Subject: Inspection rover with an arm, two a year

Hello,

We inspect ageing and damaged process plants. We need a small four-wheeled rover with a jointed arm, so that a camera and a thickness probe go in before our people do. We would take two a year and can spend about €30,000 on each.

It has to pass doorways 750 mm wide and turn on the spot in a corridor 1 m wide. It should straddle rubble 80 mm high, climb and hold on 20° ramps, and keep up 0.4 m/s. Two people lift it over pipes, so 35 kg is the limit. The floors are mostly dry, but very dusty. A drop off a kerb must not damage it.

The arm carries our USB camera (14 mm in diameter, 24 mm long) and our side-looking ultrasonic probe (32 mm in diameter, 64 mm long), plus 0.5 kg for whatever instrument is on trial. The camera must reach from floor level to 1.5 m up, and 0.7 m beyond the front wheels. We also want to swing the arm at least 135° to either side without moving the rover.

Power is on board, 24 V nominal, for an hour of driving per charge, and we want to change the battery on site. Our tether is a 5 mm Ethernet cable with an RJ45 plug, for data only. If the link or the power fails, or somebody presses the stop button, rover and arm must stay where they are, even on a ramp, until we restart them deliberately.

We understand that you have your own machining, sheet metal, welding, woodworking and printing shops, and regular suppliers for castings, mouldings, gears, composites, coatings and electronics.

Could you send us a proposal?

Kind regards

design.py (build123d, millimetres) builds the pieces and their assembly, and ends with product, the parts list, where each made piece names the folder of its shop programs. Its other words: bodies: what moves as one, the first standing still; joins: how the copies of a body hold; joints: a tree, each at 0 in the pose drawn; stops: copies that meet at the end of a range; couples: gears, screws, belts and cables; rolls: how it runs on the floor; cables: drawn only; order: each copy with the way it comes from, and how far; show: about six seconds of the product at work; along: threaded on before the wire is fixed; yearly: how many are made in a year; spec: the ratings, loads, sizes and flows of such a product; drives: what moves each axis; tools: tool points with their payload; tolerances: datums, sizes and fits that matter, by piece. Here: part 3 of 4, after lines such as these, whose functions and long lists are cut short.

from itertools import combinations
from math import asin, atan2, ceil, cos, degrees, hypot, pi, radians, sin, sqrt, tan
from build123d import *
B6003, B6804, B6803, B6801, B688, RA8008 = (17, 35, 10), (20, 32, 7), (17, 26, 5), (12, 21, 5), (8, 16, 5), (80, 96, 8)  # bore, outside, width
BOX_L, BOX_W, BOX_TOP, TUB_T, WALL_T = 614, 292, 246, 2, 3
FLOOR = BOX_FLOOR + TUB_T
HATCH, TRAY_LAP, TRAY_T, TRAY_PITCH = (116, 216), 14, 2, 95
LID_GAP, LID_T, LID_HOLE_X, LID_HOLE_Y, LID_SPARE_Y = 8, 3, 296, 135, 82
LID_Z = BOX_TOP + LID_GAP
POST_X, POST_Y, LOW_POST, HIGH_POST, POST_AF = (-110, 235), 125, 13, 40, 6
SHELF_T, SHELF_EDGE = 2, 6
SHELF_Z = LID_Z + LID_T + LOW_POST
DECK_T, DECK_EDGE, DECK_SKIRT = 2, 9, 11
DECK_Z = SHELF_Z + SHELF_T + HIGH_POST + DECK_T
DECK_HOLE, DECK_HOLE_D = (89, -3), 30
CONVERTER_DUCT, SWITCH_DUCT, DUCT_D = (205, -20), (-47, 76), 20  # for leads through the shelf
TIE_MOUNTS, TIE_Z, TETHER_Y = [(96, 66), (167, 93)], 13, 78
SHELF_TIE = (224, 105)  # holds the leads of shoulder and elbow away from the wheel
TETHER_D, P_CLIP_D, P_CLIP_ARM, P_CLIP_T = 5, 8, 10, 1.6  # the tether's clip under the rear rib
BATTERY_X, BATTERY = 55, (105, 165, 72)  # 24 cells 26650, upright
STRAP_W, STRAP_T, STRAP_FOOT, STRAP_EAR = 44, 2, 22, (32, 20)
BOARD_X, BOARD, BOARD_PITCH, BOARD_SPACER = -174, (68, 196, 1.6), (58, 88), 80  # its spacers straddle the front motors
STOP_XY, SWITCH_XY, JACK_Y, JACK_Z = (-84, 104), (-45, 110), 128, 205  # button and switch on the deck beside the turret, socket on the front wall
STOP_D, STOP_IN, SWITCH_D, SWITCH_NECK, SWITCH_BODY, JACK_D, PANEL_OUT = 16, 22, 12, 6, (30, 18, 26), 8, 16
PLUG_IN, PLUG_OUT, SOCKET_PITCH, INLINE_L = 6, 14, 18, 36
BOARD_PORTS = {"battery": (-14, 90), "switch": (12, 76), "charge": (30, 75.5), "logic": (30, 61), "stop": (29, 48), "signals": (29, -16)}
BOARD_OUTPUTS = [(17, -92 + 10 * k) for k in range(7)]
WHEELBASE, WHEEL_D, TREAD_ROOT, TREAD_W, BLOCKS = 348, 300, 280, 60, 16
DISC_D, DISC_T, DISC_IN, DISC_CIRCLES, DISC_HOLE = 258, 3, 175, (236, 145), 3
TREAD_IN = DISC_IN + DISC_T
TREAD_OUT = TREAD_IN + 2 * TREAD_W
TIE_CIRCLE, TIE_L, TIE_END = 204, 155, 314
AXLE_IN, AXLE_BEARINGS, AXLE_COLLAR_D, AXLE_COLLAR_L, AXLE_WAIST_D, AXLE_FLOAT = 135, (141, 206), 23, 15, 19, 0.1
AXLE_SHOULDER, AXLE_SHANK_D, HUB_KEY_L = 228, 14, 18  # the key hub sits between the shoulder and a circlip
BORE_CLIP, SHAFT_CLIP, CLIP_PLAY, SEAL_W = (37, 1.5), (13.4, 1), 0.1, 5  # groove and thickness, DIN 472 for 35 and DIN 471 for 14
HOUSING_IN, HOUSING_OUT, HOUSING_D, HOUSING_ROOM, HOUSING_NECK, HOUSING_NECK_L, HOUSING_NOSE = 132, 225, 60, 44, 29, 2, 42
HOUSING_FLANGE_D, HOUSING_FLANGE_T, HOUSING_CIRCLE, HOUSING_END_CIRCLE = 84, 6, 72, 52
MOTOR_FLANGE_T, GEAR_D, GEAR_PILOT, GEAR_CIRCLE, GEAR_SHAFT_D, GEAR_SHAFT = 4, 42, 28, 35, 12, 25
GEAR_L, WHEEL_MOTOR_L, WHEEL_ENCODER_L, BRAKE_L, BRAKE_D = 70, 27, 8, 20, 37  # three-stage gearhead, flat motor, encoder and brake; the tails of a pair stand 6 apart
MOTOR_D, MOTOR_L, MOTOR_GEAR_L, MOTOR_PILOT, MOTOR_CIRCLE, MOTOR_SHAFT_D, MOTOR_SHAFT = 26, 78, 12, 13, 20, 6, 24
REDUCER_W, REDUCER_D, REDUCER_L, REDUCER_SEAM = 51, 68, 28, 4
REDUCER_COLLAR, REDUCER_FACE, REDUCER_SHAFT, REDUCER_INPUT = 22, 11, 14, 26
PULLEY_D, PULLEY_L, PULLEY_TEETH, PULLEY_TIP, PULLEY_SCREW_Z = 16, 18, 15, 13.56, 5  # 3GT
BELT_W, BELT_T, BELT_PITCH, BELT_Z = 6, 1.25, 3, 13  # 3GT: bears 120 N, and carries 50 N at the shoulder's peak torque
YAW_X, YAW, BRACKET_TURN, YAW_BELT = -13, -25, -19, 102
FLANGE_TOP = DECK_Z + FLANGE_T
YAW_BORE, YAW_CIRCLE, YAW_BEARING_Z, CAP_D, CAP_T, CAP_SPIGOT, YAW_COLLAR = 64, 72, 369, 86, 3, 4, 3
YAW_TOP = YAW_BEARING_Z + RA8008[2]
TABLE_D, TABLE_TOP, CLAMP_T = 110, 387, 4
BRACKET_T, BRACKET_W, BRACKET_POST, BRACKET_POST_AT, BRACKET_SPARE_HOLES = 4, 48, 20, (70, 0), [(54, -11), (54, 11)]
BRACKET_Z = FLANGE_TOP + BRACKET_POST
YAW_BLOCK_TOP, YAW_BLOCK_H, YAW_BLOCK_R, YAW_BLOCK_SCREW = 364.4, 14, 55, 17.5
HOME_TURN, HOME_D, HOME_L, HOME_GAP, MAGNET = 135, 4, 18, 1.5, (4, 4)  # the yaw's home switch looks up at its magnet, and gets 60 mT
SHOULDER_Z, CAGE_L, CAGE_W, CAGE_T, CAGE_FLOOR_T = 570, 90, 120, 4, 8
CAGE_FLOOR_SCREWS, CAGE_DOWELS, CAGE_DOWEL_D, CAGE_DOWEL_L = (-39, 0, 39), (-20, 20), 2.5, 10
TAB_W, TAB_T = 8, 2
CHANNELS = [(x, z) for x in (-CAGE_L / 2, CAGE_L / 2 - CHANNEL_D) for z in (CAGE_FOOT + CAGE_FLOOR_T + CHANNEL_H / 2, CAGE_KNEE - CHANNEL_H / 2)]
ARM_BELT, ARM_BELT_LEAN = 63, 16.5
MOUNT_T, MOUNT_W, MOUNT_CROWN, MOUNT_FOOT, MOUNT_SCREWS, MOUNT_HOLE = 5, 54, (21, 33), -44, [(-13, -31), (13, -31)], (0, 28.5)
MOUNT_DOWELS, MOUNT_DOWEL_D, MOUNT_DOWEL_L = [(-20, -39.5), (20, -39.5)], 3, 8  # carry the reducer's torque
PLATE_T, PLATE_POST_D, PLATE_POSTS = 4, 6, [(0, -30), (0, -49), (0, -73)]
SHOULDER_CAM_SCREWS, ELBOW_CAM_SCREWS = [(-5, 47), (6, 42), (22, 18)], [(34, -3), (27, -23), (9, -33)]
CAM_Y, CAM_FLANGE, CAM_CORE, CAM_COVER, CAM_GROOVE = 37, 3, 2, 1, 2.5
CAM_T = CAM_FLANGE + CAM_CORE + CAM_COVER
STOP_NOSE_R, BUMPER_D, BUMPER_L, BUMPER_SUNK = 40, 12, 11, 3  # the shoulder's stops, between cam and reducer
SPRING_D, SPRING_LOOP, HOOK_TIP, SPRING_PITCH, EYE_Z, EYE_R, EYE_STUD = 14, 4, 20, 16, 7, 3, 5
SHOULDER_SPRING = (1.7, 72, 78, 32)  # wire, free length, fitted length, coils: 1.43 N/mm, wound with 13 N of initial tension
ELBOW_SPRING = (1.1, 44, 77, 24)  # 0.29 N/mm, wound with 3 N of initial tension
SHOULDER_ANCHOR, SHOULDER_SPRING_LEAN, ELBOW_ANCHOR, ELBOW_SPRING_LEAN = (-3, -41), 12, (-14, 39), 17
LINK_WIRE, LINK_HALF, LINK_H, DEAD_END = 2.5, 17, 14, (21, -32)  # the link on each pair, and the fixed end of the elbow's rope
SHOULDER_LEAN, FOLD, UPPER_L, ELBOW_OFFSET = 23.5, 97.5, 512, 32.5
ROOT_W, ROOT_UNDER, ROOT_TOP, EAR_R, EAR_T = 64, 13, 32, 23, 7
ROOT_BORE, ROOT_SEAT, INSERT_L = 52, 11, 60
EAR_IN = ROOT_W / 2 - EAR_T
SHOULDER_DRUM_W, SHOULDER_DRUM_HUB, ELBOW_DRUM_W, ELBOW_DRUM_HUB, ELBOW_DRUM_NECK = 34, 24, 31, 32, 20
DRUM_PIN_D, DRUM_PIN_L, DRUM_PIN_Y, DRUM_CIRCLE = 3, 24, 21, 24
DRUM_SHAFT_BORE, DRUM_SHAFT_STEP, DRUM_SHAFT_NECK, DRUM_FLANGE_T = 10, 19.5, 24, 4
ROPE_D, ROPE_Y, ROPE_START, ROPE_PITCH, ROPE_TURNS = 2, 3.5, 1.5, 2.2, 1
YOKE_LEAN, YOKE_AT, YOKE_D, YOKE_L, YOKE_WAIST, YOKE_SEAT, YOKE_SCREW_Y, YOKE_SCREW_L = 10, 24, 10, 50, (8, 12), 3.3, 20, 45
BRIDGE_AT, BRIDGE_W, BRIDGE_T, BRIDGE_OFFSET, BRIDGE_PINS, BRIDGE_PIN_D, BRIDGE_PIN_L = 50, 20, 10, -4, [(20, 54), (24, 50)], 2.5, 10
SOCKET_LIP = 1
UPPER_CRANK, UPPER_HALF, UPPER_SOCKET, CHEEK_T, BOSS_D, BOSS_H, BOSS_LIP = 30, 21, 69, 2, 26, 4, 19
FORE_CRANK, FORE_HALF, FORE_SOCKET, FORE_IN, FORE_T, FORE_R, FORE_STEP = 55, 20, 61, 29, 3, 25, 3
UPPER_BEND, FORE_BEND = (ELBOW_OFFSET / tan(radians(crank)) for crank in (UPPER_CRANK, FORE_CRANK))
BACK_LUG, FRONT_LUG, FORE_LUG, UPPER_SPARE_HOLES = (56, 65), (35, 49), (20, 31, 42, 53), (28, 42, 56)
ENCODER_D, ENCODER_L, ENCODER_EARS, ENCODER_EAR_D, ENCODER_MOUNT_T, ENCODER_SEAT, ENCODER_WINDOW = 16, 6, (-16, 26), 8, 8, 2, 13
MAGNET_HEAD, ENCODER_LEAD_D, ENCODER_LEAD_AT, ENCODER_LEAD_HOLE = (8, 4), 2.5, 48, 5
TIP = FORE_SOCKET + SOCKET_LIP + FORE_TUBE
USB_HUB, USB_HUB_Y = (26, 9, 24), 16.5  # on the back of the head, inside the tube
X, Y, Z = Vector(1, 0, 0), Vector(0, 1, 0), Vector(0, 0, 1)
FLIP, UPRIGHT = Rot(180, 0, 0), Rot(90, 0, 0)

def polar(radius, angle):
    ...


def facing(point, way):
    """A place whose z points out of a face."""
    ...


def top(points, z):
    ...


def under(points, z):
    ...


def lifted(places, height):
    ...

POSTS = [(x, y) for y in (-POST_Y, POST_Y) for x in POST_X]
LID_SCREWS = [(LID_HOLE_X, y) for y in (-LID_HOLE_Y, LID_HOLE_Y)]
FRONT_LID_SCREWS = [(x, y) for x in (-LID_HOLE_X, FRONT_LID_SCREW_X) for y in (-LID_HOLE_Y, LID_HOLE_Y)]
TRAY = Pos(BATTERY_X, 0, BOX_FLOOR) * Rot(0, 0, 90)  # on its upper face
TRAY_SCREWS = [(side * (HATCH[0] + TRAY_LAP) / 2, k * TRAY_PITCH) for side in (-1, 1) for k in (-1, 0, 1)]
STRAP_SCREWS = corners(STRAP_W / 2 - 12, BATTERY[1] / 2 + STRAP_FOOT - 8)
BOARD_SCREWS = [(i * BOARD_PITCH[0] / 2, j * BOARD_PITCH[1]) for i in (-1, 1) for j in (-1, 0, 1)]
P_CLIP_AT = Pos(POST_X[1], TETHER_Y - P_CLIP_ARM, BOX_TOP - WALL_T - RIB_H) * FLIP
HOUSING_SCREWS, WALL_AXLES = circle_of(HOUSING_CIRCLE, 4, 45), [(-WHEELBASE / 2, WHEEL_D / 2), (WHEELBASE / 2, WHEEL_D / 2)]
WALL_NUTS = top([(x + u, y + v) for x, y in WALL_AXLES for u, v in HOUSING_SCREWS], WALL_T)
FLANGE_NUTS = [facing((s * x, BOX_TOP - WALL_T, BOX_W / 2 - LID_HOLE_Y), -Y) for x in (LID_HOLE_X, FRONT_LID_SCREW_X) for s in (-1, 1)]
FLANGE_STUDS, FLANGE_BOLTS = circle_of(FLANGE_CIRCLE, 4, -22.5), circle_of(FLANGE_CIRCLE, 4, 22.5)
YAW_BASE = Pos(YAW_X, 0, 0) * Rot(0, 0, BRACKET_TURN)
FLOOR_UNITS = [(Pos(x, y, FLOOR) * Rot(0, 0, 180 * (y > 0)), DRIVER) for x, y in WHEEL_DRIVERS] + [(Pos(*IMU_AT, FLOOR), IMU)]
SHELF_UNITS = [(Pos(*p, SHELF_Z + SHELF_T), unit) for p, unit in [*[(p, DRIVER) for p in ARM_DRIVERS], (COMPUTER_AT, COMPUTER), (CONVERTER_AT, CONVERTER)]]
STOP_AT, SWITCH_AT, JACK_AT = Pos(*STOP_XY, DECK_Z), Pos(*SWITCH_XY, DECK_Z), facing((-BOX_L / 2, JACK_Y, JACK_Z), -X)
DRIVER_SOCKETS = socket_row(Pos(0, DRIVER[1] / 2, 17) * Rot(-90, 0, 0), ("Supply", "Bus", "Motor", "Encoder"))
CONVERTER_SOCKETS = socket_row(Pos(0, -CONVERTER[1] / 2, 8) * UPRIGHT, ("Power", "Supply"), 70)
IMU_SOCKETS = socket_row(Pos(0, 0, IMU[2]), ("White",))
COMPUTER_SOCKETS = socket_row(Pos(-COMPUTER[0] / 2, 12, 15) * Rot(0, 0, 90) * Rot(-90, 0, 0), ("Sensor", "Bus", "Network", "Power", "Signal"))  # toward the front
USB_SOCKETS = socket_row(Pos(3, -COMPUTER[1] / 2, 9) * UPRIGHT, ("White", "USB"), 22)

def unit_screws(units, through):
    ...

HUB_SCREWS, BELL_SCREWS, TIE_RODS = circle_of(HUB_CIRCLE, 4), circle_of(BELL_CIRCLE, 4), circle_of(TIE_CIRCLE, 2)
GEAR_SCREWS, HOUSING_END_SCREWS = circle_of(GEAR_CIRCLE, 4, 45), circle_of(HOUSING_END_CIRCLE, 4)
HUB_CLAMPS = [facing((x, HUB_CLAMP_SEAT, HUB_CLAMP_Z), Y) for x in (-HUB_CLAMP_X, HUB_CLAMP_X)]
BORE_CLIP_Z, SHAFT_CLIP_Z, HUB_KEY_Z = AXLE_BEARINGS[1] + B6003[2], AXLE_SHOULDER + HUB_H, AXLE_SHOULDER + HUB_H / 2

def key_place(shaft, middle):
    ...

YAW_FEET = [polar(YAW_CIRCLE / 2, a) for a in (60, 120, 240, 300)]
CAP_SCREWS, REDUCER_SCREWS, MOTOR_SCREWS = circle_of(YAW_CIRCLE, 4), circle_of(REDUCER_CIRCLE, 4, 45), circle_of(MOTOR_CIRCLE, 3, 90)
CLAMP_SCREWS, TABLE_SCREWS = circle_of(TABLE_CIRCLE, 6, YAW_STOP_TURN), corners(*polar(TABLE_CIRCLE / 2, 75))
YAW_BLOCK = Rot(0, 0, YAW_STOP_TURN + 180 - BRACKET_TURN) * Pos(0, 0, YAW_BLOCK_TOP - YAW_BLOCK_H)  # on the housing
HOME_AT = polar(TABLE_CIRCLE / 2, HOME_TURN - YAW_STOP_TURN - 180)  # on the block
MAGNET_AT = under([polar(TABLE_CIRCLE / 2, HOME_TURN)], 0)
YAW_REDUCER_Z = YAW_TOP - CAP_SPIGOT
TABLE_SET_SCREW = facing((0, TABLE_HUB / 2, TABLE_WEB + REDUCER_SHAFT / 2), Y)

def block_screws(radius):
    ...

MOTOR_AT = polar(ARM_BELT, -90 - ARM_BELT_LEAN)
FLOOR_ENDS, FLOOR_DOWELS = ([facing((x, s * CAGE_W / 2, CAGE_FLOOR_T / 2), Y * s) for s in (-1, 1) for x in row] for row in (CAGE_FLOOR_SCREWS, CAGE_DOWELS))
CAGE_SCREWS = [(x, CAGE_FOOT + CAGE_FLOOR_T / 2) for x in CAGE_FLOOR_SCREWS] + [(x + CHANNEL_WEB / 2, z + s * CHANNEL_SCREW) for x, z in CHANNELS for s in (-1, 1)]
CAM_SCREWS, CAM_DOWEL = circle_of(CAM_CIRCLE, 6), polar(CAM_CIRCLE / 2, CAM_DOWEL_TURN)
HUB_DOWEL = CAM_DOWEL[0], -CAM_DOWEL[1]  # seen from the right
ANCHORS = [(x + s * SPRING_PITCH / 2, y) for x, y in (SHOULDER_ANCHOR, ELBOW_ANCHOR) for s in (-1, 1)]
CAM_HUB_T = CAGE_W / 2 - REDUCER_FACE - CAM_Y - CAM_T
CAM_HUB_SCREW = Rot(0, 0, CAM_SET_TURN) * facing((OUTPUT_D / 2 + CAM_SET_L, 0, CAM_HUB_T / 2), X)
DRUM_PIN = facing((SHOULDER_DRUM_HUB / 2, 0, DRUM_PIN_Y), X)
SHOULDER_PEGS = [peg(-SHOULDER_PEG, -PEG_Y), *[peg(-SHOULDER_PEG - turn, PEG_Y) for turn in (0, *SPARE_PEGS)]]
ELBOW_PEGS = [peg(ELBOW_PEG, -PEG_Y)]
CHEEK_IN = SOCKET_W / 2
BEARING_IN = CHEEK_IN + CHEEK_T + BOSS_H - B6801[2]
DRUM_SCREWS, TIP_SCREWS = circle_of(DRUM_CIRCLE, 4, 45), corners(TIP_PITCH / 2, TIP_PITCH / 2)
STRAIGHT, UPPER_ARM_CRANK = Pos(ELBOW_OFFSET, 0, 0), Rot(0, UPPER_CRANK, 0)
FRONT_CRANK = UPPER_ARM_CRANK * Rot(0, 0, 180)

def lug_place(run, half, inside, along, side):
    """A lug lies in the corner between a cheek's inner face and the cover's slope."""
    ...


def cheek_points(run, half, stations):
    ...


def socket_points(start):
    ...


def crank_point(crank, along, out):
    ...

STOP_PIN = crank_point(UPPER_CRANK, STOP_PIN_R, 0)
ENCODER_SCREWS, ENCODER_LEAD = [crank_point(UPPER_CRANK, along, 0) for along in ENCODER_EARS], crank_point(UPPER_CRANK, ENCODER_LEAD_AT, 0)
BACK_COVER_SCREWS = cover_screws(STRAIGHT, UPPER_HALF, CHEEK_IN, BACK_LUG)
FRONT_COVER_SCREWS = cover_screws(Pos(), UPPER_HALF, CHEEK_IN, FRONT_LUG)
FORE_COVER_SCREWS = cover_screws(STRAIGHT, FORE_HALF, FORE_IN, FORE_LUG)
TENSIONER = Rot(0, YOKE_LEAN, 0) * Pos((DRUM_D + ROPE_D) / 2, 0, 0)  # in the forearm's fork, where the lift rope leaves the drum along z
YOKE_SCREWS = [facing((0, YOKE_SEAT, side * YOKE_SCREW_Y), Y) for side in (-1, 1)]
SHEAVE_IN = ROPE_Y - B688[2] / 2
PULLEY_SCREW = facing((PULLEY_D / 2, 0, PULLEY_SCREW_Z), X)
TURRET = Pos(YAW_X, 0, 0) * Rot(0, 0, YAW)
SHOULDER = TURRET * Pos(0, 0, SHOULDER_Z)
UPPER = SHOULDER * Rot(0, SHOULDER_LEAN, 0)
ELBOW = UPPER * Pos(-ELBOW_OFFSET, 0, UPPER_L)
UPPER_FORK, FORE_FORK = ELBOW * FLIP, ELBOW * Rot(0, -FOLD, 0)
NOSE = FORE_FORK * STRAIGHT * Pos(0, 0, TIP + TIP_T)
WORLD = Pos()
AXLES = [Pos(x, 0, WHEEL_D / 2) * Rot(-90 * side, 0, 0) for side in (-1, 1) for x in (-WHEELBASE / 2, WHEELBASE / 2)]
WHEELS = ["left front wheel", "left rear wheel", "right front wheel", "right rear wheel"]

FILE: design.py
SCREWS = {"Cap": "ISO4762", "Button": "ISO7380", "Sunk": "ISO10642", "Set": "ISO4026"}

# ---------------------------------------------------------------- assembly, in its order
places, bodies, joins = {}, {"chassis": []}, []


def spot(frame, x=0, y=0, z=0):
    return [round(v, 3) + 0.0 for v in (frame * Pos(x, y, z)).position]


def heading(frame, way=Z):
    return [round(v, 6) + 0.0 for v in (frame * Pos(*way)).position - frame.position]


def last(piece, back=0):
    return f"{piece}-{len(places[piece]) - back}"


def put(body, piece, frame, at=WORLD, way=None, travel=40, join=None, **how):
    """One step: copies of a piece go onto a link, at places in a frame. They come from way (in that frame), or else along their own z.
    join is (kind, piece, ...): to the latest copy of each piece named."""
    at, names = [frame * place for place in (at if isinstance(at, list) else [at])], []
    mates = [last(other) for other in join[1:]] if join else []
    for place in at:
        places.setdefault(piece, []).append(place)
        names.append(last(piece))
        joins.extend([last(piece), mate, join[0]] for mate in mates)
    bodies.setdefault(body, []).extend(names)
    return {"put": names, **(how or {"from": heading(frame, way) if way else heading(at[0]), "travel": travel})}


def together(*steps):
    """The parts of one bought unit go in at once."""
    return {**steps[0], "put": [name for step in steps for name in step["put"]]}


def screws(body, size, frame, at):
    kind, thread = size.split()
    return put(body, f"{kind} screw {thread}", frame, at, travel=int(thread.split("x")[1]) + 2)

def aside(name, steps, frame, way, travel):
    """A group that is built on the bench and then fitted."""
    return [{"group": name, "steps": steps}, {"put": ["@" + name], "from": heading(frame, way), "travel": travel}]


def bearing(name, outer_body, inner_body, frame, at, way, travel, seat=None, shaft=None):
    return together(put(outer_body, name + " outer ring", frame, at, way, travel, seat and ("press", seat)), put(inner_body, name + " inner ring", frame, at, way, travel, shaft and ("press", shaft)))


def box():
    steps = [put("chassis", "Tub", WORLD), put("chassis", "Clinch nut M4", TRAY, top(TRAY_SCREWS, TUB_T), travel=10, join=("press", "Tub"))]
    for side in (-1, 1):
        frame = Plane(origin=(0, side * BOX_W / 2, 0), x_dir=X * side, z_dir=-Y * side).location
        wall = [put("chassis", "Side wall", frame, join=("weld", "Tub")),  # TIG, from inside
                put("chassis", "Clinch nut M5", frame, WALL_NUTS, travel=10, join=("press", "Side wall")),
                put("chassis", "Clinch nut M4", frame, [*FLANGE_NUTS[:2], FLANGE_NUTS[2 + (side > 0)]], travel=10, join=("press", "Side wall"))]
        steps += aside(f"side wall {side + 2}", wall, frame, -Z, 60)
        if side < 0:
            steps.append(put("chassis", "Rib", WORLD, top([(x, 0) for x in POST_X], BOX_TOP - WALL_T), Y, 60, ("weld", "Side wall")))
    joins.extend([last("Rib", k), last("Side wall"), "weld"] for k in (0, 1))
    round_rib = [[0, 0, -12], [-45, 0, 0], [0, 0, 60]]
    return [*steps, put("chassis", "P-clip", P_CLIP_AT, path=round_rib), put("chassis", "Button screw M4x8", P_CLIP_AT, Pos(0, 0, P_CLIP_T), path=round_rib),
            put("chassis", "Edge guard", WORLD, Pos((BOX_L - TUB_T) / 2, TETHER_Y, BOX_TOP), travel=10, join=("glue", "Tub"))]


def wheel_drive(wheel, frame, spun):
    flange, face = HOUSING_IN - MOTOR_FLANGE_T, BOX_W / 2 + HOUSING_FLANGE_T
    axle = [put(wheel, "Axle", spun),
            bearing("Inboard bearing", "chassis", wheel, frame, Pos(0, 0, AXLE_BEARINGS[0]), -Z, 20, shaft="Axle"),
            bearing("Axle bearing", "chassis", wheel, frame, Pos(0, 0, AXLE_BEARINGS[1]), Z, 125, shaft="Axle")]
    motor = [together(put("chassis", "Wheel motor", frame, Pos(0, 0, flange)), put(wheel, "Wheel motor shaft", spun, Pos(0, 0, flange))),
             put("chassis", "Motor flange", frame, Pos(0, 0, flange)),
             screws("chassis", "Cap M4x12", frame, top(GEAR_SCREWS, HOUSING_IN + 2))]
    drive = [put("chassis", "Axle housing", frame),
             *aside(wheel + " axle", axle, frame, Z, 100),
             put("chassis", "Circlip", frame, Pos(0, 0, BORE_CLIP_Z), travel=115, join=("snap", "Axle housing")),
             put("chassis", "Axle seal", frame, Pos(0, 0, HOUSING_OUT - SEAL_W), travel=115, join=("press", "Axle housing")),
             put(wheel, "Hub key", spun, key_place(AXLE_SHANK_D, HUB_KEY_Z).location, travel=10),
             *aside(wheel + " motor", motor, frame, -Z, 30),
             screws("chassis", "Cap M4x12", frame, under(HOUSING_END_SCREWS, flange))]
    joins.append([last("Axle bearing outer ring"), last("Axle housing"), "press"])
    return [*aside(wheel + " drive", drive, frame, Z, 150), screws("chassis", "Cap M5x12", frame, top(HOUSING_SCREWS, face))]


def hub_screws(wheel, spun, points, z):
    return [put(wheel, "Washer M4", spun, under(points, z), travel=10), screws(wheel, "Button M4x8", spun, under(points, z - 0.8))]


def road_wheel(wheel, spun):
    face = TREAD_OUT + DISC_T
    hub = spun * Pos(0, 0, face) * Rot(0, 0, 90 * (wheel != WHEELS[0]))
    outer = [put(wheel, "Wheel disc", spun, Pos(0, 0, TREAD_OUT)), put(wheel, "Clamp hub", hub), *hub_screws(wheel, spun, HUB_SCREWS, TREAD_OUT)]
    stack = [put(wheel, "Inner disc", spun, Pos(0, 0, DISC_IN)),
             put(wheel, "Key hub", spun, Pos(0, 0, TREAD_IN)),
             *hub_screws(wheel, spun, BELL_SCREWS, DISC_IN),
             put(wheel, "Tie rod", spun, top(TIE_RODS, TIE_END)),
             put(wheel, "Washer M10", spun, under(TIE_RODS, DISC_IN)),
             put(wheel, "Lock nut M10", spun, under(TIE_RODS, DISC_IN - 2)),
             put(wheel, "Tie sleeve", spun, top(TIE_RODS, TREAD_IN), travel=140),
             put(wheel, "Tread", spun, Pos(0, 0, TREAD_IN + TREAD_W) * FLIP, Z, 140),
             put(wheel, "Tread", spun, Pos(0, 0, TREAD_IN + TREAD_W), Z, 80)]
    joins.append([last("Clamp hub"), last("Axle"), "clamp"])
    return [*aside(wheel + " stack", stack, spun, Z, 170),
            put(wheel, "Hub circlip", spun, Pos(0, 0, SHAFT_CLIP_Z), travel=80, join=("snap", "Axle")),
            *aside(wheel + " face", outer, spun, Z, 30),
            put(wheel, "Washer M10", spun, top(TIE_RODS, face)),
            put(wheel, "Nut M10", spun, top(TIE_RODS, face + 2)),
            screws(wheel, "Cap M4x16", hub, HUB_CLAMPS)]


def plugged(piece, number, sockets, body="chassis"):
    """The plugs of a unit's leads."""
    steps = []
    for name, socket in sockets:
        steps.append(put(body, name, places[piece][number - 1], socket, travel=PLUG_IN + 4))
        joins.append([last(name), f"{piece}-{number}", "press"])  # plugs latch in their sockets
    return steps


def box_electrics():
    board = Pos(BOARD_X, 0, FLOOR)
    return [put("chassis", "Charge socket", JACK_AT), put("chassis", "Nut M8", JACK_AT, Pos(0, 0, -TUB_T) * FLIP, path=[[15, 0, 0], [0, -30, 0], [0, 0, 70]]),
            put("chassis", "Servo driver", WORLD, [place for place, _ in FLOOR_UNITS[:2]], path=[[0, 0, 10], [0, 40, 0], [0, 0, 140]]),
            put("chassis", "Servo driver", WORLD, [place for place, _ in FLOOR_UNITS[2:4]], path=[[0, 0, 10], [0, -40, 0], [0, 0, 140]]),
            put("chassis", "Inertial sensor", FLOOR_UNITS[4][0], travel=150),
            screws("chassis", "Button M3x8", WORLD, unit_screws(FLOOR_UNITS, TUB_T)),
            *[step for k in (1, 2, 3, 4) for step in plugged("Servo driver", k, DRIVER_SOCKETS)], *plugged("Inertial sensor", 1, IMU_SOCKETS),
            put("chassis", "Board spacer", board, top(BOARD_SCREWS, 0), travel=150),
            screws("chassis", "Button M3x8", board, under(BOARD_SCREWS, -TUB_T)),
            put("chassis", "Power board", board, Pos(0, 0, BOARD_SPACER), travel=80),
            screws("chassis", "Button M3x6", board, top(BOARD_SCREWS, BOARD_SPACER + BOARD[2]))]


def power_up():
    """Last of all: the shelf's units are plugged in from outside, and the battery goes in from below on its tray."""
    padded = [put("chassis", "Battery strap", TRAY), put("chassis", "Battery pad", TRAY, Pos(0, 0, BATTERY[2]), -Z, 110, ("glue", "Battery strap"))]
    tray = [put("chassis", "Tray", TRAY),
            put("chassis", "Clinch nut M4", TRAY, under(STRAP_SCREWS, -TRAY_T), travel=10, join=("press", "Tray")),
            put("chassis", "Battery", TRAY),
            *aside("strap", padded, WORLD, Z, 90),
            screws("chassis", "Button M4x6", TRAY, top(STRAP_SCREWS, STRAP_T))]
    return [*[step for k in (5, 6, 7) for step in plugged("Servo driver", k, DRIVER_SOCKETS)],
            *plugged("Computer", 1, COMPUTER_SOCKETS + USB_SOCKETS), *plugged("Converter", 1, CONVERTER_SOCKETS),
            *aside("battery", tray, WORLD, -Z, 80),
            screws("chassis", "Button M4x8", TRAY, under(TRAY_SCREWS, -TRAY_T)),
            put("chassis", "Front lid", WORLD, Pos(0, 0, LID_Z), path=[[-30, 0, 0], [0, 0, 60]]),
            screws("chassis", "Cap M4x8", WORLD, top(FRONT_LID_SCREWS, LID_Z + LID_T))]


def lid_and_shelf():
    units = [place for place, _ in SHELF_UNITS]
    shelf = [put("chassis", "Shelf", WORLD, Pos(0, 0, SHELF_Z)),
             put("chassis", "Grommet", WORLD, top([CONVERTER_DUCT, SWITCH_DUCT], SHELF_Z), join=("snap", "Shelf")),
             put("chassis", "Tie mount", WORLD, Pos(*SHELF_TIE, SHELF_Z + SHELF_T), join=("glue", "Shelf")),
             put("chassis", "Servo driver", WORLD, units[:3]), put("chassis", "Computer", units[3]), put("chassis", "Converter", units[4]),
             screws("chassis", "Button M3x8", WORLD, unit_screws(SHELF_UNITS, SHELF_T))]
    return [put("chassis", "Lid spacer", WORLD, top(POSTS + LID_SCREWS + FRONT_LID_SCREWS, BOX_TOP)),
            put("chassis", "Lid", WORLD, Pos(0, 0, LID_Z)),
            screws("chassis", "Cap M4x8", WORLD, top(LID_SCREWS, LID_Z + LID_T)),
            put("chassis", "Low post", WORLD, top(POSTS, LID_Z + LID_T)),
            *aside("shelf", shelf, WORLD, Z, 30),
            put("chassis", "High post", WORLD, top(POSTS, SHELF_Z + SHELF_T))]


def pulley(body, frame, way=Z):
    piece, screw = ("Input pulley", "Set M3x4") if body.endswith("input") else ("Pulley", "Set M3x5")
    return [put(body, piece, frame, way=way, travel=25), screws(body, screw, frame, PULLEY_SCREW * Pos(0, 0, -0.5))]


def reducer(axis, on, moves, frame, clock=0):
    return together(put(on, "Reducer", frame), put(moves, "Reducer output", frame, Rot(0, 0, clock)), put(axis + " input", "Reducer input", frame, FLIP))


def arm_motor(axis, on, frame, thickness):
    """The gearmotor goes onto the back of its plate."""
    return [together(put(on, "Arm motor", frame, way=-Z), put(on, "Arm gearhead", frame), put(on, "Arm brake", frame), put(axis + " motor", "Arm motor shaft", frame)),
            screws(on, "Button M3x8", frame, top(MOTOR_SCREWS, thickness))]


YAW_MOTOR = YAW_BASE * Pos(YAW_BELT, 0, BRACKET_Z + BRACKET_T) * FLIP * Rot(0, 0, 180)
YAW_PULLEY_Z = BRACKET_Z - 1 - PULLEY_L
HOME_SWITCH = YAW_BASE * YAW_BLOCK * Pos(*HOME_AT, YAW_BEARING_Z - CLAMP_T - HOME_GAP - YAW_BLOCK.position.Z) * FLIP  # at its nose


def yaw_unit():
    unit, ring, block = YAW_BASE * Pos(0, 0, YAW_TOP), TURRET * Pos(0, 0, YAW_BEARING_Z - CLAMP_T), YAW_BASE * YAW_BLOCK
    stop = [put("chassis", "Yaw block", block), put("chassis", "Home switch", HOME_SWITCH, travel=20, join=("glue", "Yaw block"))]
    gear = [reducer("yaw", "chassis", "turret", YAW_BASE * Pos(0, 0, YAW_REDUCER_Z), YAW - BRACKET_TURN),
            put("chassis", "Yaw cap", unit),
            screws("chassis", "Button M5x16", unit, top(REDUCER_SCREWS, CAP_T)),
            *pulley("yaw input", YAW_BASE * Pos(0, 0, YAW_PULLEY_Z), -Z)]
    bracket = [put("chassis", "Yaw bracket", YAW_BASE, Pos(0, 0, BRACKET_Z)),
               *arm_motor("yaw", "chassis", YAW_MOTOR, BRACKET_T),
               *pulley("yaw motor", YAW_BASE * Pos(YAW_BELT, 0, YAW_PULLEY_Z) * Rot(0, 0, 180), -Z)]
    flange = [put("chassis", "Yaw flange", YAW_BASE, Pos(0, 0, DECK_Z)), put("chassis", "Bracket post", YAW_BASE, Pos(*BRACKET_POST_AT, FLANGE_TOP))]
    steps = [put("chassis", "Yaw housing", YAW_BASE),
             bearing("Yaw bearing", "turret", "chassis", YAW_BASE, Pos(0, 0, YAW_BEARING_Z), Z, 20, shaft="Yaw housing"),
             *aside("yaw gear", gear, WORLD, Z, 70),
             screws("chassis", "Sunk M3x16", unit, top(CAP_SCREWS, CAP_T)),
             put("turret", "Turntable", TURRET, join=("press", "Yaw bearing outer ring")),
             screws("turret", "Set M4x8", TURRET, TABLE_SET_SCREW * Pos(0, 0, -0.5)),
             put("turret", "Clamp ring", ring, way=-Z, travel=60),
             screws("turret", "Sunk M3x10", ring, under(CLAMP_SCREWS[1:], 0)),
             put("turret", "Stop screw", ring, under(CLAMP_SCREWS[:1], 0), travel=12),
             put("turret", "Magnet", ring, lifted(MAGNET_AT, -MAGNET[1]), travel=10, join=("glue", "Clamp ring")),
             *aside("yaw stop", stop, block, X, 30),
             *[screws("chassis", "Button M4x20", block, place) for place in block_screws(YAW_BLOCK_R)],
             *aside("yaw foot", flange, WORLD, -Z, 30),
             screws("chassis", "Sunk M4x12", YAW_BASE, under(YAW_FEET, DECK_Z)),
             *aside("yaw drive", bracket, YAW_BASE, X, 30),
             screws("chassis", "Button M4x10", YAW_BASE, Pos(*BRACKET_POST_AT, BRACKET_Z + BRACKET_T)),
             put("chassis", "Yaw belt", YAW_BASE, Pos(0, 0, YAW_PULLEY_Z + BELT_Z), in_place="wound")]  # it is laid round the post before the bracket goes on
    deck = [put("chassis", "Deck", WORLD, Pos(0, 0, DECK_Z)),
            put("chassis", "Clinch nut M4", YAW_BASE, under(FLANGE_BOLTS, DECK_Z - DECK_T), travel=15, join=("press", "Deck")),
            put("chassis", "Deck bush", WORLD, under([DECK_HOLE], DECK_Z - DECK_T), travel=10, join=("glue", "Deck")),
            put("chassis", "Stop button", STOP_AT), put("chassis", "Nut M16", STOP_AT, Pos(0, 0, -DECK_T) * FLIP),
            put("chassis", "Main switch", SWITCH_AT, way=-Z), put("chassis", "Nut M12", SWITCH_AT),
            *aside("yaw unit", steps, WORLD, Z, 20),
            screws("chassis", "Button M4x8", YAW_BASE, under(FLANGE_STUDS, DECK_Z - DECK_T)),
            *[put("chassis", "Cap screw M4x10", YAW_BASE, Pos(x, y, FLANGE_TOP), path=[[0, 0, 12], heading(YAW_BASE, (x, y, 0))]) for x, y in FLANGE_BOLTS]]
    return [*aside("deck", deck, WORLD, Z, 50), screws("chassis", "Cap M4x8", WORLD, top(POSTS, DECK_Z))]


def outward(points, y, side):
    """Places on a face of the cage that looks to one side; points are x and height above the shoulder."""
    return [Plane(origin=(x, side * y, z), x_dir=X, z_dir=Y * side).location for x, z in points]


def flat_on(y, thickness, side):
    """A flat plate whose inner face is y from the middle."""
    return Pos(0, side * y + (thickness if side > 0 else 0), 0) * UPRIGHT


def cage():
    floor, inner, outer = TURRET * Pos(0, 0, TABLE_TOP), CAGE_W / 2, CAGE_W / 2 + CAGE_T
    steps = [put("turret", "Cage floor", floor),
             screws("turret", "Cap M4x16", floor, top(TABLE_SCREWS, CAGE_FLOOR_T)),
             put("turret", "Spring anchor", floor, top(ANCHORS, CAGE_FLOOR_T)),
             *[put("turret", "Cage dowel", floor, place * Pos(0, 0, CAGE_T - 1 - CAGE_DOWEL_L), travel=10, join=("press", "Cage floor")) for place in FLOOR_DOWELS]]
    for side in (-1, 1):
        wall = [put("turret", "Cage side", SHOULDER, flat_on(inner, CAGE_T, side)),
                put("turret", "Plate post", SHOULDER, outward(PLATE_POSTS, outer, side)),
                screws("turret", "Button M3x10", SHOULDER, outward(PLATE_POSTS, -inner, -side))]
        steps += aside(f"cage side {side + 2}", wall, SHOULDER, Y * side, 30)
        tabbed = CAGE_SCREWS[3:5] * (side < 0)
        if tabbed:
            steps += [put("turret", "Channel", SHOULDER, [Plane(origin=(x, 0, z), x_dir=Y, z_dir=X).location for x, z in CHANNELS], Z, 30),
                      put("turret", "Screw tab", SHOULDER, outward([(tabbed[0][0], CHANNELS[0][1])], outer, side), travel=10),
                      screws("turret", "Cap M3x12", SHOULDER, outward(tabbed, outer + TAB_T, side))]
        steps.append(screws("turret", "Cap M3x10", SHOULDER, outward([p for p in CAGE_SCREWS if p not in tabbed], outer, side)))
    return steps


def cheek_screws(body, size, fork, points, y, side):
    return screws(body, size, fork, outward(points, y, side))


def lug(body, piece, fork, run, half, inside, stations, side):
    return put(body, piece, fork, lug_place(run, half, inside, (stations[0] + stations[-1]) / 2, side), travel=15)


def socket_screws(body, fork, start, side):
    points = socket_points(start)
    return [cheek_screws(body, "Button M3x6", fork, points[::2], CHEEK_IN + CHEEK_T, side), cheek_screws(body, "Button M3x5", fork, points[1:2], CHEEK_IN + CHEEK_T, side)]


def cover(body, piece, frame, holes, way):
    half = len(holes) // 2
    return [put(body, piece, frame, way=way), screws(body, "Button M3x4", frame, holes[:half]), screws(body, "Button M3x4", frame, holes[half:])]


def forearm():
    tube, drum = FORE_FORK * STRAIGHT, FORE_FORK * UPRIGHT
    steps = [put("forearm", "Tube socket", tube, Pos(0, 0, FORE_SOCKET)),
             put("forearm", "Fore tube", tube, Pos(0, 0, FORE_SOCKET + SOCKET_LIP), join=("glue", "Tube socket")),
             put("forearm", "Tip flange", tube, Pos(0, 0, TIP), join=("glue", "Fore tube"))]
    for side, piece in ((-1, "Fore cheek left"), (1, "Fore cheek right")):
        cheek = [put("forearm", piece, FORE_FORK, Pos(0, side * FORE_IN, 0) * UPRIGHT),
                 lug("forearm", "Fore lug", FORE_FORK, STRAIGHT, FORE_HALF, FORE_IN, FORE_LUG, side),
                 cheek_screws("forearm", "Button M3x6", FORE_FORK, cheek_points(STRAIGHT, FORE_HALF, FORE_LUG[::3]), FORE_IN + FORE_T, side)]
        steps += [*aside(piece.lower(), cheek, FORE_FORK, Y * side, 20), *socket_screws("forearm", FORE_FORK, FORE_SOCKET, side)]
        if side < 0:
            spool = [put("forearm", "Elbow drum", drum), put("forearm", "Rope peg", drum, ELBOW_PEGS, travel=10)]
            steps += [*aside("elbow spool", spool, FORE_FORK, Y, 20), put("forearm", "Bridge", FORE_FORK * TENSIONER, way=Y, travel=10)]
    steps.append(cheek_screws("forearm", "Sunk M3x10", FORE_FORK, DRUM_SCREWS, FORE_IN + FORE_T, 1))
    for side, piece in ((-1, "Fore cheek left"), (1, "Fore cheek right")):
        steps.append(put("forearm", "Spring pin", FORE_FORK, outward(BRIDGE_PINS, FORE_IN + FORE_T - BRIDGE_PIN_L, side), travel=12, join=("press", "Bridge", piece)))
    return steps


IDLER = UPPER * Pos(0, 0, UPPER_L - UPPER_BEND)
DRUM_SHAFT = SHOULDER * Rot(-90, 0, 0)
ENCODER_MOUNT = UPPER_FORK * Pos(0, -CHEEK_IN - CHEEK_T - BOSS_H, 0) * UPRIGHT
ELBOW_ENCODER = ENCODER_MOUNT * Pos(0, 0, ENCODER_MOUNT_T - ENCODER_SEAT)
YOKE = FORE_FORK * TENSIONER * Pos(0, 0, YOKE_AT) * Rot(-90, 0, 0)


def idlers():
    steps = [put("upper arm", "Idler axle", IDLER, UPRIGHT)]
    for side, body in ((-1, "left idler"), (1, "right idler")):
        frame = IDLER * Rot(-90 * side, 0, 0)
        wheel = [put(body, "Sheave", frame, Pos(0, 0, ROPE_Y)), bearing("Idler bearing", body, "upper arm", frame, Pos(0, 0, SHEAVE_IN), -Z, 10, seat="Sheave")]
        steps += [*aside(body, wheel, frame, Z, 40), put("upper arm", "Idler sleeve", frame, Pos(0, 0, SHEAVE_IN + B688[2]))]
    return steps


def upper_cheek(piece, side):
    """side is in the fork's frame, whose y points to the left."""
    out = Rot(-90 * side, 0, 0)
    steps = [put("upper arm", piece, UPPER_FORK, Pos(0, side * CHEEK_IN, 0) * UPRIGHT),
             bearing("Elbow bearing", "upper arm", "forearm", UPPER_FORK * out, Pos(0, 0, BEARING_IN), Z, 10, seat=piece)]
    if side < 0:
        steps += [put("upper arm", "Stop pin", UPPER_FORK, outward([STOP_PIN], FORE_IN + 0.5, side), travel=12, join=("press", piece)),
                  put("upper arm", "Small grommet", UPPER_FORK, outward([ENCODER_LEAD], CHEEK_IN, side), travel=10, join=("snap", piece))]
    for name, run, stations in (("Back lug", STRAIGHT, BACK_LUG), ("Front lug", FRONT_CRANK, FRONT_LUG)):
        steps += [lug("upper arm", name, UPPER_FORK, run, UPPER_HALF, CHEEK_IN, stations, side if run is STRAIGHT else -side),
                  cheek_screws("upper arm", "Button M3x5", UPPER_FORK, cheek_points(run, UPPER_HALF, stations), CHEEK_IN + CHEEK_T, side)]
    return [*aside(piece.lower(), steps, UPPER_FORK, Y * side, 20), *socket_screws("upper arm", UPPER_FORK, UPPER_SOCKET, side)]


def idler_clamp(side):
    return [put("upper arm", "Wide washer M4", IDLER, outward([(0, 0)], CHEEK_IN + CHEEK_T, side), travel=10), screws("upper arm", "Button M4x10", IDLER, outward([(0, 0)], CHEEK_IN + CHEEK_T + 1, side))]


def arm():
    left, end = SHOULDER * UPRIGHT, BEARING_IN + B6801[2]
    spool = [put("elbow drum", "Shoulder drum", DRUM_SHAFT), put("elbow drum", "Rope peg", DRUM_SHAFT, SHOULDER_PEGS[:2], travel=10)]
    steps = [put("upper arm", "Arm root", UPPER),
             put("upper arm", "Root insert", UPPER, Pos(0, 0, ROOT_TOP - ROOT_SEAT), join=("glue", "Arm root")),
             put("upper arm", "Upper tube", UPPER, Pos(0, 0, ROOT_TOP), travel=50, join=("glue", "Root insert")),
             put("upper arm", "Tube socket", UPPER_FORK * STRAIGHT, Pos(0, 0, UPPER_SOCKET), -Z, join=("glue", "Upper tube")),
             *aside("shoulder spool", spool, UPPER, -Z, 60),
             bearing("Root bearing", "upper arm", "elbow drum", left, Pos(0, 0, EAR_IN), Z, 15, seat="Arm root"),
             bearing("Root bearing", "upper arm", "elbow drum", DRUM_SHAFT, Pos(0, 0, EAR_IN), Z, 15, seat="Arm root"),
             put("elbow drum", "Drum shaft", DRUM_SHAFT, travel=70),
             put("elbow drum", "Dowel pin", DRUM_SHAFT, DRUM_PIN * Pos(0, 0, -SHOULDER_DRUM_HUB), -X, join=("press", "Shoulder drum", "Drum shaft")),
             *upper_cheek("Upper cheek right", -1),
             *aside("idlers", idlers(), UPPER, -Y, 10), *idler_clamp(1),
             *aside("forearm", forearm(), UPPER, -Y, 100),
             *upper_cheek("Upper cheek left", 1), *idler_clamp(-1),
             put("forearm", "Elbow shaft", ELBOW, UPRIGHT, travel=90),
             put("forearm", "Washer M5", ELBOW, outward([(0, 0)], end, 1), travel=10),
             put("forearm", "Magnet screw", ELBOW, outward([(0, 0)], end + 1.2, 1), travel=12),
             put("upper arm", "Encoder mount", ENCODER_MOUNT, travel=15),
             screws("upper arm", "Cap M3x14", ENCODER_MOUNT, top(ENCODER_SCREWS, ENCODER_MOUNT_T)),
             put("upper arm", "Elbow encoder", ELBOW_ENCODER, travel=10, join=("glue", "Encoder mount")),
             # Both ropes are hooked on their pegs and wound here; the yoke goes through the lift rope's last eye
             put("forearm", "Yoke", YOKE, path=[heading(FORE_FORK * TENSIONER, way) for way in ((7, 0, 0), (0, 0, -70))]),
             put("forearm", "Tension screw", YOKE, YOKE_SCREWS, travel=YOKE_SCREW_L),
             *cover("upper arm", "Back cover", UPPER_FORK, BACK_COVER_SCREWS, X),
             *cover("upper arm", "Front cover", UPPER_FORK * FRONT_CRANK, FRONT_COVER_SCREWS, X - Z / 2),
             *cover("forearm", "Fore cover", FORE_FORK, FORE_COVER_SCREWS, X - Z / 2),
             put("upper arm", "Root spacer", left, Pos(0, 0, ROOT_W / 2))]
    joins.extend([f"Root bearing inner ring-{k}", "Drum shaft-1", "press"] for k in (1, 2))
    for axis, body, side, rim in (("shoulder", "upper arm", -1, SHOULDER_CAM_SCREWS), ("elbow", "elbow drum", 1, ELBOW_CAM_SCREWS)):
        cam, hub, unit = SHOULDER * flat_on(CAM_Y, CAM_T, side), SHOULDER * outward([(0, 0)], CAM_Y + CAM_T, side)[0], reducer_frame(side)
        disc = [put(body, axis.capitalize() + " cam", cam), put(body, axis.capitalize() + " cam cover", cam, Pos(0, 0, CAM_T - CAM_COVER)), screws(body, "Button M3x6", cam, top(rim, CAM_T))]
        gear = [reducer(axis, "turret", body, unit, 90 - 90 * side), put("turret", "Reducer mount", unit), screws("turret", "Button M5x12", unit, top(REDUCER_SCREWS, MOUNT_T))]
        steps += aside(axis + " cam", disc, hub, Z, 20)
        if axis == "shoulder":
            gear += [put("turret", "Bumper", unit, Pos(*DEAD_END, MOUNT_T), travel=15), screws("turret", "Button M4x12", unit, Pos(*DEAD_END, MOUNT_T + BUMPER_L - BUMPER_SUNK))]
            steps += [put(body, "Shoulder hub", hub),
                      put(body, "Dowel pin", hub, Pos(*CAM_DOWEL, CAM_HUB_T - DRUM_PIN_L), travel=26, join=("press", "Shoulder hub", "Arm root")),
                      screws(body, "Sunk M3x25", hub, top(CAM_SCREWS, CAM_HUB_T))]
        else:
            gear.append(put("turret", "Spring anchor", unit, Pos(*DEAD_END, MOUNT_T), travel=10))
            steps += [put(body, "Cam hub", hub),
                      put(body, "Cam dowel", hub, Pos(*HUB_DOWEL, -CAM_T - DRUM_FLANGE_T), travel=18, join=("press", "Cam hub", "Drum shaft")),
                      screws(body, "Sunk M3x16", hub, top(CAM_SCREWS, CAM_HUB_T))]
        steps += [*aside(axis + " gear", gear, hub, Z, 25), put(body, "Set screw M3x8", hub, CAM_HUB_SCREW, travel=20)]
    return aside("arm", steps, WORLD, Z, 80)


def reducer_frame(side):
    return SHOULDER * Plane(origin=(0, side * CAGE_W / 2, 0), x_dir=X * side, z_dir=-Y * side).location

def motor_frame(side):
    return SHOULDER * outward([MOTOR_AT], CAGE_W / 2 + REDUCER_L, side)[0] * Rot(0, 0, 90 + 90 * side)


def arm_drive(axis, side):
    back = CAGE_W / 2 + REDUCER_L
    hub = back + REDUCER_INPUT - PULLEY_L
    drive = [put("turret", "Motor plate", SHOULDER, flat_on(back, PLATE_T, side)), *arm_motor(axis, "turret", motor_frame(side), PLATE_T)]
    dowels = put("turret", "Mount dowel", SHOULDER, outward(MOUNT_DOWELS, CAGE_W / 2 + CAGE_T - MOUNT_DOWEL_L, side), travel=10)
    joins.extend([dowel, f"{piece}-{1 + (side > 0)}", "press"] for dowel in dowels["put"] for piece in ("Cage side", "Reducer mount"))
    return [dowels, screws("turret", "Button M3x8", SHOULDER, outward(MOUNT_SCREWS, CAGE_W / 2 + CAGE_T, side)),
            *aside(axis + " drive", drive, SHOULDER, Y * side, 90),
            screws("turret", "Button M3x10", SHOULDER, outward(PLATE_POSTS, back + PLATE_T, side)),
            *pulley(axis + " input", reducer_frame(side) * FLIP * Pos(0, 0, hub - CAGE_W / 2)),
            *pulley(axis + " motor", motor_frame(side) * Pos(0, 0, hub - back)),
            put("turret", "Arm belt", SHOULDER, Pos(0, side * (hub + BELT_Z), 0) * UPRIGHT * Rot(0, 0, -90 - ARM_BELT_LEAN), in_place="wound")]


def spring_frame(anchor, lean, size):
    return TURRET * Pos(*anchor, TABLE_TOP + CAGE_FLOOR_T + EYE_Z) * Rot(0, lean, 0) * Pos(0, 0, EYE_R - 1 - size[0] / 2)


def link_frame(anchor, lean, size):
    wire, _, fitted, _ = size
    return spring_frame(anchor, lean, size) * Pos(0, 0, fitted - (wire + LINK_WIRE) / 2 / cos(radians(lean))) * Rot(0, -lean, 0) * UPRIGHT


SPRINGS = {"Shoulder spring": (SHOULDER_ANCHOR, SHOULDER_SPRING_LEAN, SHOULDER_SPRING), "Elbow spring": (ELBOW_ANCHOR, ELBOW_SPRING_LEAN, ELBOW_SPRING)}


# ---------------------------------------------------------------- cables
def via(body, frame, *points):
    return [(body, (frame * Pos(*p)).position) for p in points]


def fixed(*points):
    return via("chassis", WORLD, *points)


def port(place, out, body="chassis"):
    """A cable's end, and the corner that it runs straight out to."""
    return via(body, place, (0, 0, 0), (0, 0, out))


def cable(d, finish, *runs):
    """Goes from corner to corner, and rounds each one as widely as its two legs allow."""
    owners, spots = zip(*[corner for run in runs for corner in run])
    legs = [b - a for a, b in zip(spots, spots[1:])]
    turns = [0, *[tan(radians(a.get_angle(b)) / 2) for a, b in zip(legs, legs[1:])], 0]
    room = [min(leg.length / (turns[k] + turns[k + 1] + 1e-9), 150) for k, leg in enumerate(legs)]
    stations = [(owners[0], spots[0], legs[0])]
    for k in range(1, len(legs)):
        run = min(room[k - 1], room[k]) * turns[k]
        stations += [(owners[k], spots[k] + leg.normalized() * run * way, leg) for leg, way in ((legs[k - 1], -1), (legs[k], 1))]
    stations.append((owners[-1], spots[-1], legs[-1]))
    kept = [s for s, following in zip(stations, stations[1:]) if (following[1] - s[1]).length > d / 4 and s[0] == following[0]] + stations[-1:]
    return {"d": d, "finish": finish, "through": [[body, spot(Pos(p)), heading(WORLD, way.normalized())] for body, p, way in kept]}


def along(middle, way):
    return Plane(origin=middle, x_dir=Vector(way).cross(Z).cross(Vector(way)), z_dir=way).location


def on_cable(lead, near, turn):
    body, point, way = min(lead["through"], key=lambda station: (Vector(station[1]) - Vector(near)).length)
    return body, along(point, way) * Rot(0, 0, turn)


def plug_end(place, socket, out, offset=0, body="chassis"):
    return port(place * socket[1] * Pos(offset, 0, PLUG_OUT), out, body)


def board_port(at, z):
    return fixed((BOARD_X + at[0], at[1], FLOOR + BOARD_SPACER + BOARD[2] + 4), (BOARD_X + at[0], at[1], z))


def riser(start, z):
    """Out of a port, and up to a height."""
    return start + fixed((start[-1][1].X, start[-1][1].Y, z))


def through_hole(middle, radius, turn, *heights):
    x, y = polar(radius, turn)
    return fixed(*[(middle[0] + x, middle[1] + y, z) for z in heights])


def through_tie(k, y, z):
    """Toward the front, through a tie on the deck."""
    return fixed(*[(TIE_MOUNTS[k][0] + x, TIE_MOUNTS[k][1] + y, DECK_Z + TIE_Z + z) for x in (10, -14)])


SHEATH, GREY, WHITE, RED = "black rubber", "#b9bcc0 plastic", "white plastic", "red plastic"
SUPPLY, BUS, MOTOR, ENCODER = DRIVER_SOCKETS
HOME, CAN, NETWORK, LOGIC, SIGNALS = COMPUTER_SOCKETS
UNDER_SHELF, ON_SHELF, OVER_DRIVERS = LID_Z + LID_T + 5.5, SHELF_Z + SHELF_T + 3, DECK_Z - 6.5
YAW_SPLICE = fixed((98, -2, 385))
FERRITE = along((-17, -143, LID_Z + LID_T + 9.5), (1, -0.1, 0))
INLINES = [along((208, 112, DECK_Z + 4.5), (-1, 0, 0)), along((247, 108, 346), (1, 0.1, 0.4)), along((240, 122, 352), (1, 0.3, 0.35))]  # yaw, shoulder, elbow
TETHER_END = along((433, -290, 8), (0, -1, 0))  # a coupler, where the long tether is plugged in
HEAD_HUB = NOSE * Pos(0, USB_HUB_Y, 0) * FLIP


def deck_hole(k, low, high):
    return through_hole(DECK_HOLE, 7, 90 * k, low, DECK_Z, high)


def slack(k):
    """A bight that lies loose on the shelf, and draws up through the deck as the turret turns."""
    return fixed((170 + 8 * k, 30 - 8 * k, ON_SHELF), (170 + 8 * k, -22 - 8 * k, ON_SHELF), (125, -22 - 8 * k, ON_SHELF)) if k else fixed((24, 36, ON_SHELF), (60, 36, ON_SHELF), (60, -3, ON_SHELF))


def wheel_driver(k, socket, z, offset=0, out=14):
    return riser(plug_end(FLOOR_UNITS[k][0], socket, out, offset), z)


def arm_driver(k, socket, out, offset=0):
    return plug_end(SHELF_UNITS[k][0], socket, out, offset)


def computer(socket, out, offset=0):
    return plug_end(SHELF_UNITS[3][0], socket, out, offset)


def into_box(start, z):
    """Out of an arm driver, round the shelf's edge and down through the lid's window."""
    x = start[-1][1].X
    return riser(start, UNDER_SHELF) + fixed((x, 75, UNDER_SHELF), (x, 75, z))


def under_shelf(start, y, level, z):
    """Out of the computer, back round the shelf's front edge and down through the lid's window."""
    return start + fixed((start[-1][1].X, y, level), (-78, y, level), (-78, y, z))


def supply_cables():
    battery = facing((BATTERY_X - BATTERY[1] / 2, 38, 160), -X)
    switch = facing((SWITCH_XY[0], SWITCH_XY[1] - SWITCH_BODY[1] / 2, 295), -Y)
    output, feed = (plug_end(SHELF_UNITS[4][0], socket, 13) for socket in CONVERTER_SOCKETS)
    leads = [cable(7, RED, port(battery, 30), fixed((-105, 100, 196), (-150, 100, 232)), board_port(BOARD_PORTS["battery"], 232)[::-1]),
             cable(7, RED, port(switch, 25), through_hole(SWITCH_DUCT, 2, 0, 219), board_port(BOARD_PORTS["switch"], 219)[::-1]),
             cable(4, RED, port(JACK_AT * Pos(0, 0, -13) * FLIP, 150), board_port(BOARD_PORTS["charge"], 205)[::-1]),
             cable(3, SHEATH, port(STOP_AT * Pos(0, 0, -STOP_IN) * FLIP, 11), through_hole(SWITCH_DUCT, 3.5, 180, 288, 238), fixed((-85, 56, 226)), board_port(BOARD_PORTS["stop"], 226)[::-1]),
             cable(4, SHEATH, under_shelf(computer(SIGNALS, 14), 3, UNDER_SHELF, 226), board_port(BOARD_PORTS["signals"], 226)[::-1]),
             cable(4, SHEATH, board_port(BOARD_PORTS["logic"], 204), fixed((-70, 50, 204)), through_hole(CONVERTER_DUCT, 0, 0, 204, 260, 288), fixed((226, -55, 282), (226, feed[1][1].Y, 280)), feed[::-1]),
             cable(4, SHEATH, output, fixed((100, output[1][1].Y, ON_SHELF), (100, -60, ON_SHELF), (14, -30, ON_SHELF), (14, 28, ON_SHELF), (-146, 28, 284)), computer(LOGIC, 25)[::-1])]
    for k, (outlet, z) in enumerate(((1, 203), (0, 203), (3, 208), (2, 198))):
        leads.append(cable(4, RED, board_port(BOARD_OUTPUTS[outlet], max(z, 203)), wheel_driver(k, SUPPLY, z - 14 * (k > 1))[::-1]))
    for k in range(3):
        leads.append(cable(4, RED, board_port(BOARD_OUTPUTS[6 - k], 213), into_box(arm_driver(k, SUPPLY, 43), 213)[::-1]))
    return leads


def bus_cables():  # from the computer through the wheel drivers and the arm drivers
    return [cable(3, SHEATH, under_shelf(computer(CAN, 14), -51, UNDER_SHELF, 228), wheel_driver(0, BUS, 186, -2)[::-1]),
            *[cable(3, SHEATH, wheel_driver(a, BUS, z, 2, out), wheel_driver(b, BUS, z, -2, out)[::-1]) for a, b, z, out in ((0, 1, 140, 24), (1, 3, 183, 14), (3, 2, 140, 24))],
            cable(3, SHEATH, wheel_driver(2, BUS, 195, 2), into_box(arm_driver(0, BUS, 43, -2), 195)[::-1]),
            *[cable(3, SHEATH, riser(arm_driver(k, BUS, 18, 2), OVER_DRIVERS), riser(arm_driver(k + 1, BUS, 18, -2), OVER_DRIVERS)[::-1]) for k in (0, 1)]]


def wheel_cables():  # a lead for motor and brake, and an encoder lead, to each wheel: under the board at the front, over the battery at the rear
    leads = []
    for k, axle in enumerate(AXLES):
        way = Z if axle.position.X > 0 else X
        for socket, d, back, out, z in ((MOTOR, 5, GEAR_L + WHEEL_MOTOR_L / 2, 16, 192), (ENCODER, 3, GEAR_L + WHEEL_MOTOR_L + WHEEL_ENCODER_L / 2, 10, 199)):
            outlet = facing((axle * Pos(0, 0, HOUSING_IN - MOTOR_FLANGE_T - back)).position + way * GEAR_D / 2, way)
            leads.append(cable(d, SHEATH, wheel_driver(k, socket, z if way == Z else 150 + 6 * (5 - d), 0, out), port(outlet, z - outlet.position.Z if way == Z else 25)[::-1]))
    return leads


def tether():
    """From the floor, through the gap under the lid and the clip under the rear rib, to the computer."""
    gap, clip = BOX_TOP + LID_GAP / 2, P_CLIP_AT.position.Z - P_CLIP_D / 2
    floor = fixed(*[(x, y, TETHER_D / 2) for x, y in ((432, -231), (430, -160), (404, -60), (358, 46), (320, 110))])
    rise = fixed((318, 106, 70), (327, 94, 160), (330, 86, 200), (324, TETHER_Y, gap), (304, TETHER_Y, gap), (280, TETHER_Y, gap), (258, TETHER_Y, clip), (225, TETHER_Y, clip), (205, TETHER_Y, clip))
    return cable(TETHER_D, "#ecebdc plastic", via("chassis", TETHER_END, (0, 0, 0), (0, 0, -30)), floor, rise, fixed((170, 30, 228), (-30, -15, 228)), under_shelf(computer(NETWORK, 17), -15, LID_Z + LID_T + 3, 228)[::-1])


def motor_outlet(axis, back, turn=30):
    """Where a lead leaves an arm motor, back from its end."""
    if axis == "yaw":
        way = Vector(*polar(1, turn))
        return facing((YAW_MOTOR * Pos(0, 0, back - MOTOR_L)).position + way * MOTOR_D / 2, way)
    side = -1 if axis == "shoulder" else 1
    return facing((motor_frame(side) * Pos(0, 0, back - MOTOR_L)).position - Z * MOTOR_D / 2, -Z)


def grey_cables():
    """From the in-line connectors over the deck: one to the yaw motor, and two into the cage, in a loop that is long enough to wrap round it."""
    ends = [via("chassis", place, *[(0, 0, -z) for z in (0, *outs)]) for place, outs in zip(INLINES, ((20, 44, 66), (20, 30, 52), (20, 36, 47, 56)))]
    return [cable(7, GREY, ends[0], fixed((280, 40, 319), (228, 26, 318)), through_tie(1, -4, -2.3), through_tie(0, 0, 0), fixed((55, 45, 350), (84, 13, 374)), YAW_SPLICE),
            cable(7, GREY, ends[1], through_tie(1, 4, -2.3), fixed((10, 124, 320), (2, 78, 340), (78, 42, 385)),
                  via("turret", TURRET, (88, 24, 442), (45, -4, 450)), port(motor_outlet("shoulder", 22), 48, "turret")[::-1]),
            cable(7, GREY, ends[2], through_tie(1, 0, 4.6), fixed((12, 130, 328), (4, 84, 348), (80, 50, 391)),
                  via("turret", TURRET, (86, 34, 448), (45, 6, 456)), port(motor_outlet("elbow", 22), 42, "turret")[::-1])]


def arm_motor_cables():
    """The drivers' leads to the in-line connectors, and the wires of the yaw motor and its brake."""
    def tied(y, z):
        return [(SHELF_TIE[0] + x, SHELF_TIE[1] + y, SHELF_Z + SHELF_T + TIE_Z + z) for x in (10, -6)]

    # The yaw's lead goes round the deck's edge midway between the wheels; the other two go down behind the deck, and through the tie on the shelf
    turns = ([(160, 112, 319), (95, 146, 319)],
             [(262, SHELF_TIE[1], 279), *tied(0, -6), (190, 116, 277), (135, 116, 277)],
             [(254, SHELF_TIE[1] + 6, 285), *tied(4, 0)])
    leads = []
    for k, (place, turn, out) in enumerate(zip(INLINES, turns, (46, 20, 13))):
        start = via("chassis", place, (0, 0, 0), (0, 0, INLINE_L / 2), (0, 0, INLINE_L + 8 * (k > 0)))
        leads.append(cable(4, SHEATH, start, fixed(*turn), arm_driver(k, MOTOR, out)[::-1]))
    for finish, turn, back, out in ((WHITE, (112, 2, 400), 19, 22), ("#e0956e plastic", (124, 6, 402), 22, 31), ("#6fae5a plastic", (118, 12, 412), 11, 24)):
        leads.append(cable(2, finish, YAW_SPLICE, fixed(turn), port(motor_outlet("yaw", back), out)[::-1]))
    return leads


def encoder_cables():
    """Back over the drivers and up through the deck, where they are laid before it goes on; each has a connector near its motor."""
    def back(k):
        start = riser(arm_driver(k, ENCODER, 9.5), OVER_DRIVERS)
        return start + fixed((start[-1][1].X, 30, OVER_DRIVERS))

    leads = [cable(3, GREY, back(0), fixed((61, 20, 290)), deck_hole(2, 290, 332), fixed((84, 24, 346), (102, 30, 362), (96, 24, 392)), port(motor_outlet("yaw", 16, 60), 22)[::-1])]
    for k, axis, y in ((1, "shoulder", -12), (2, "elbow", 14)):
        leads.append(cable(3, GREY, back(k), slack(k), deck_hole(2 * k - 1, ON_SHELF, 350), fixed((116 - 3 * k, 30 - 19 * k, 380)),
                           via("turret", TURRET, (88, 24 + y / 2, 423), (45, y, 438)), port(motor_outlet(axis, 16), 56, "turret")[::-1]))
    return leads


def elbow_encoder_cable(connector):
    """In through the right cheek and down the tube beside the head's lead; it takes the spare poles of the elbow motor's encoder connector"""
    outlet, way = (crank_point(UPPER_CRANK, along, 0) for along in (ENCODER_D / 2, ENCODER_LEAD_AT))
    outside = via("upper arm", ENCODER_MOUNT, (*outlet, 10.5), (*crank_point(UPPER_CRANK, 12, 0), 10.5), (*crank_point(UPPER_CRANK, 21, 0), 13), (*way, 13), (*way, -21))
    return cable(ENCODER_LEAD_D, SHEATH, outside, via("upper arm", UPPER, (10, 17, 464), (8, 16, 180), (-8, -19, 31), (-18, -19, 6), (-21, -20, -16)),
                 via("turret", TURRET, (0, -22, 520), (1, -14, 480), (-12, 6, 450)), via("turret", connector, (0, 5, 26), (0, 5, 6)))
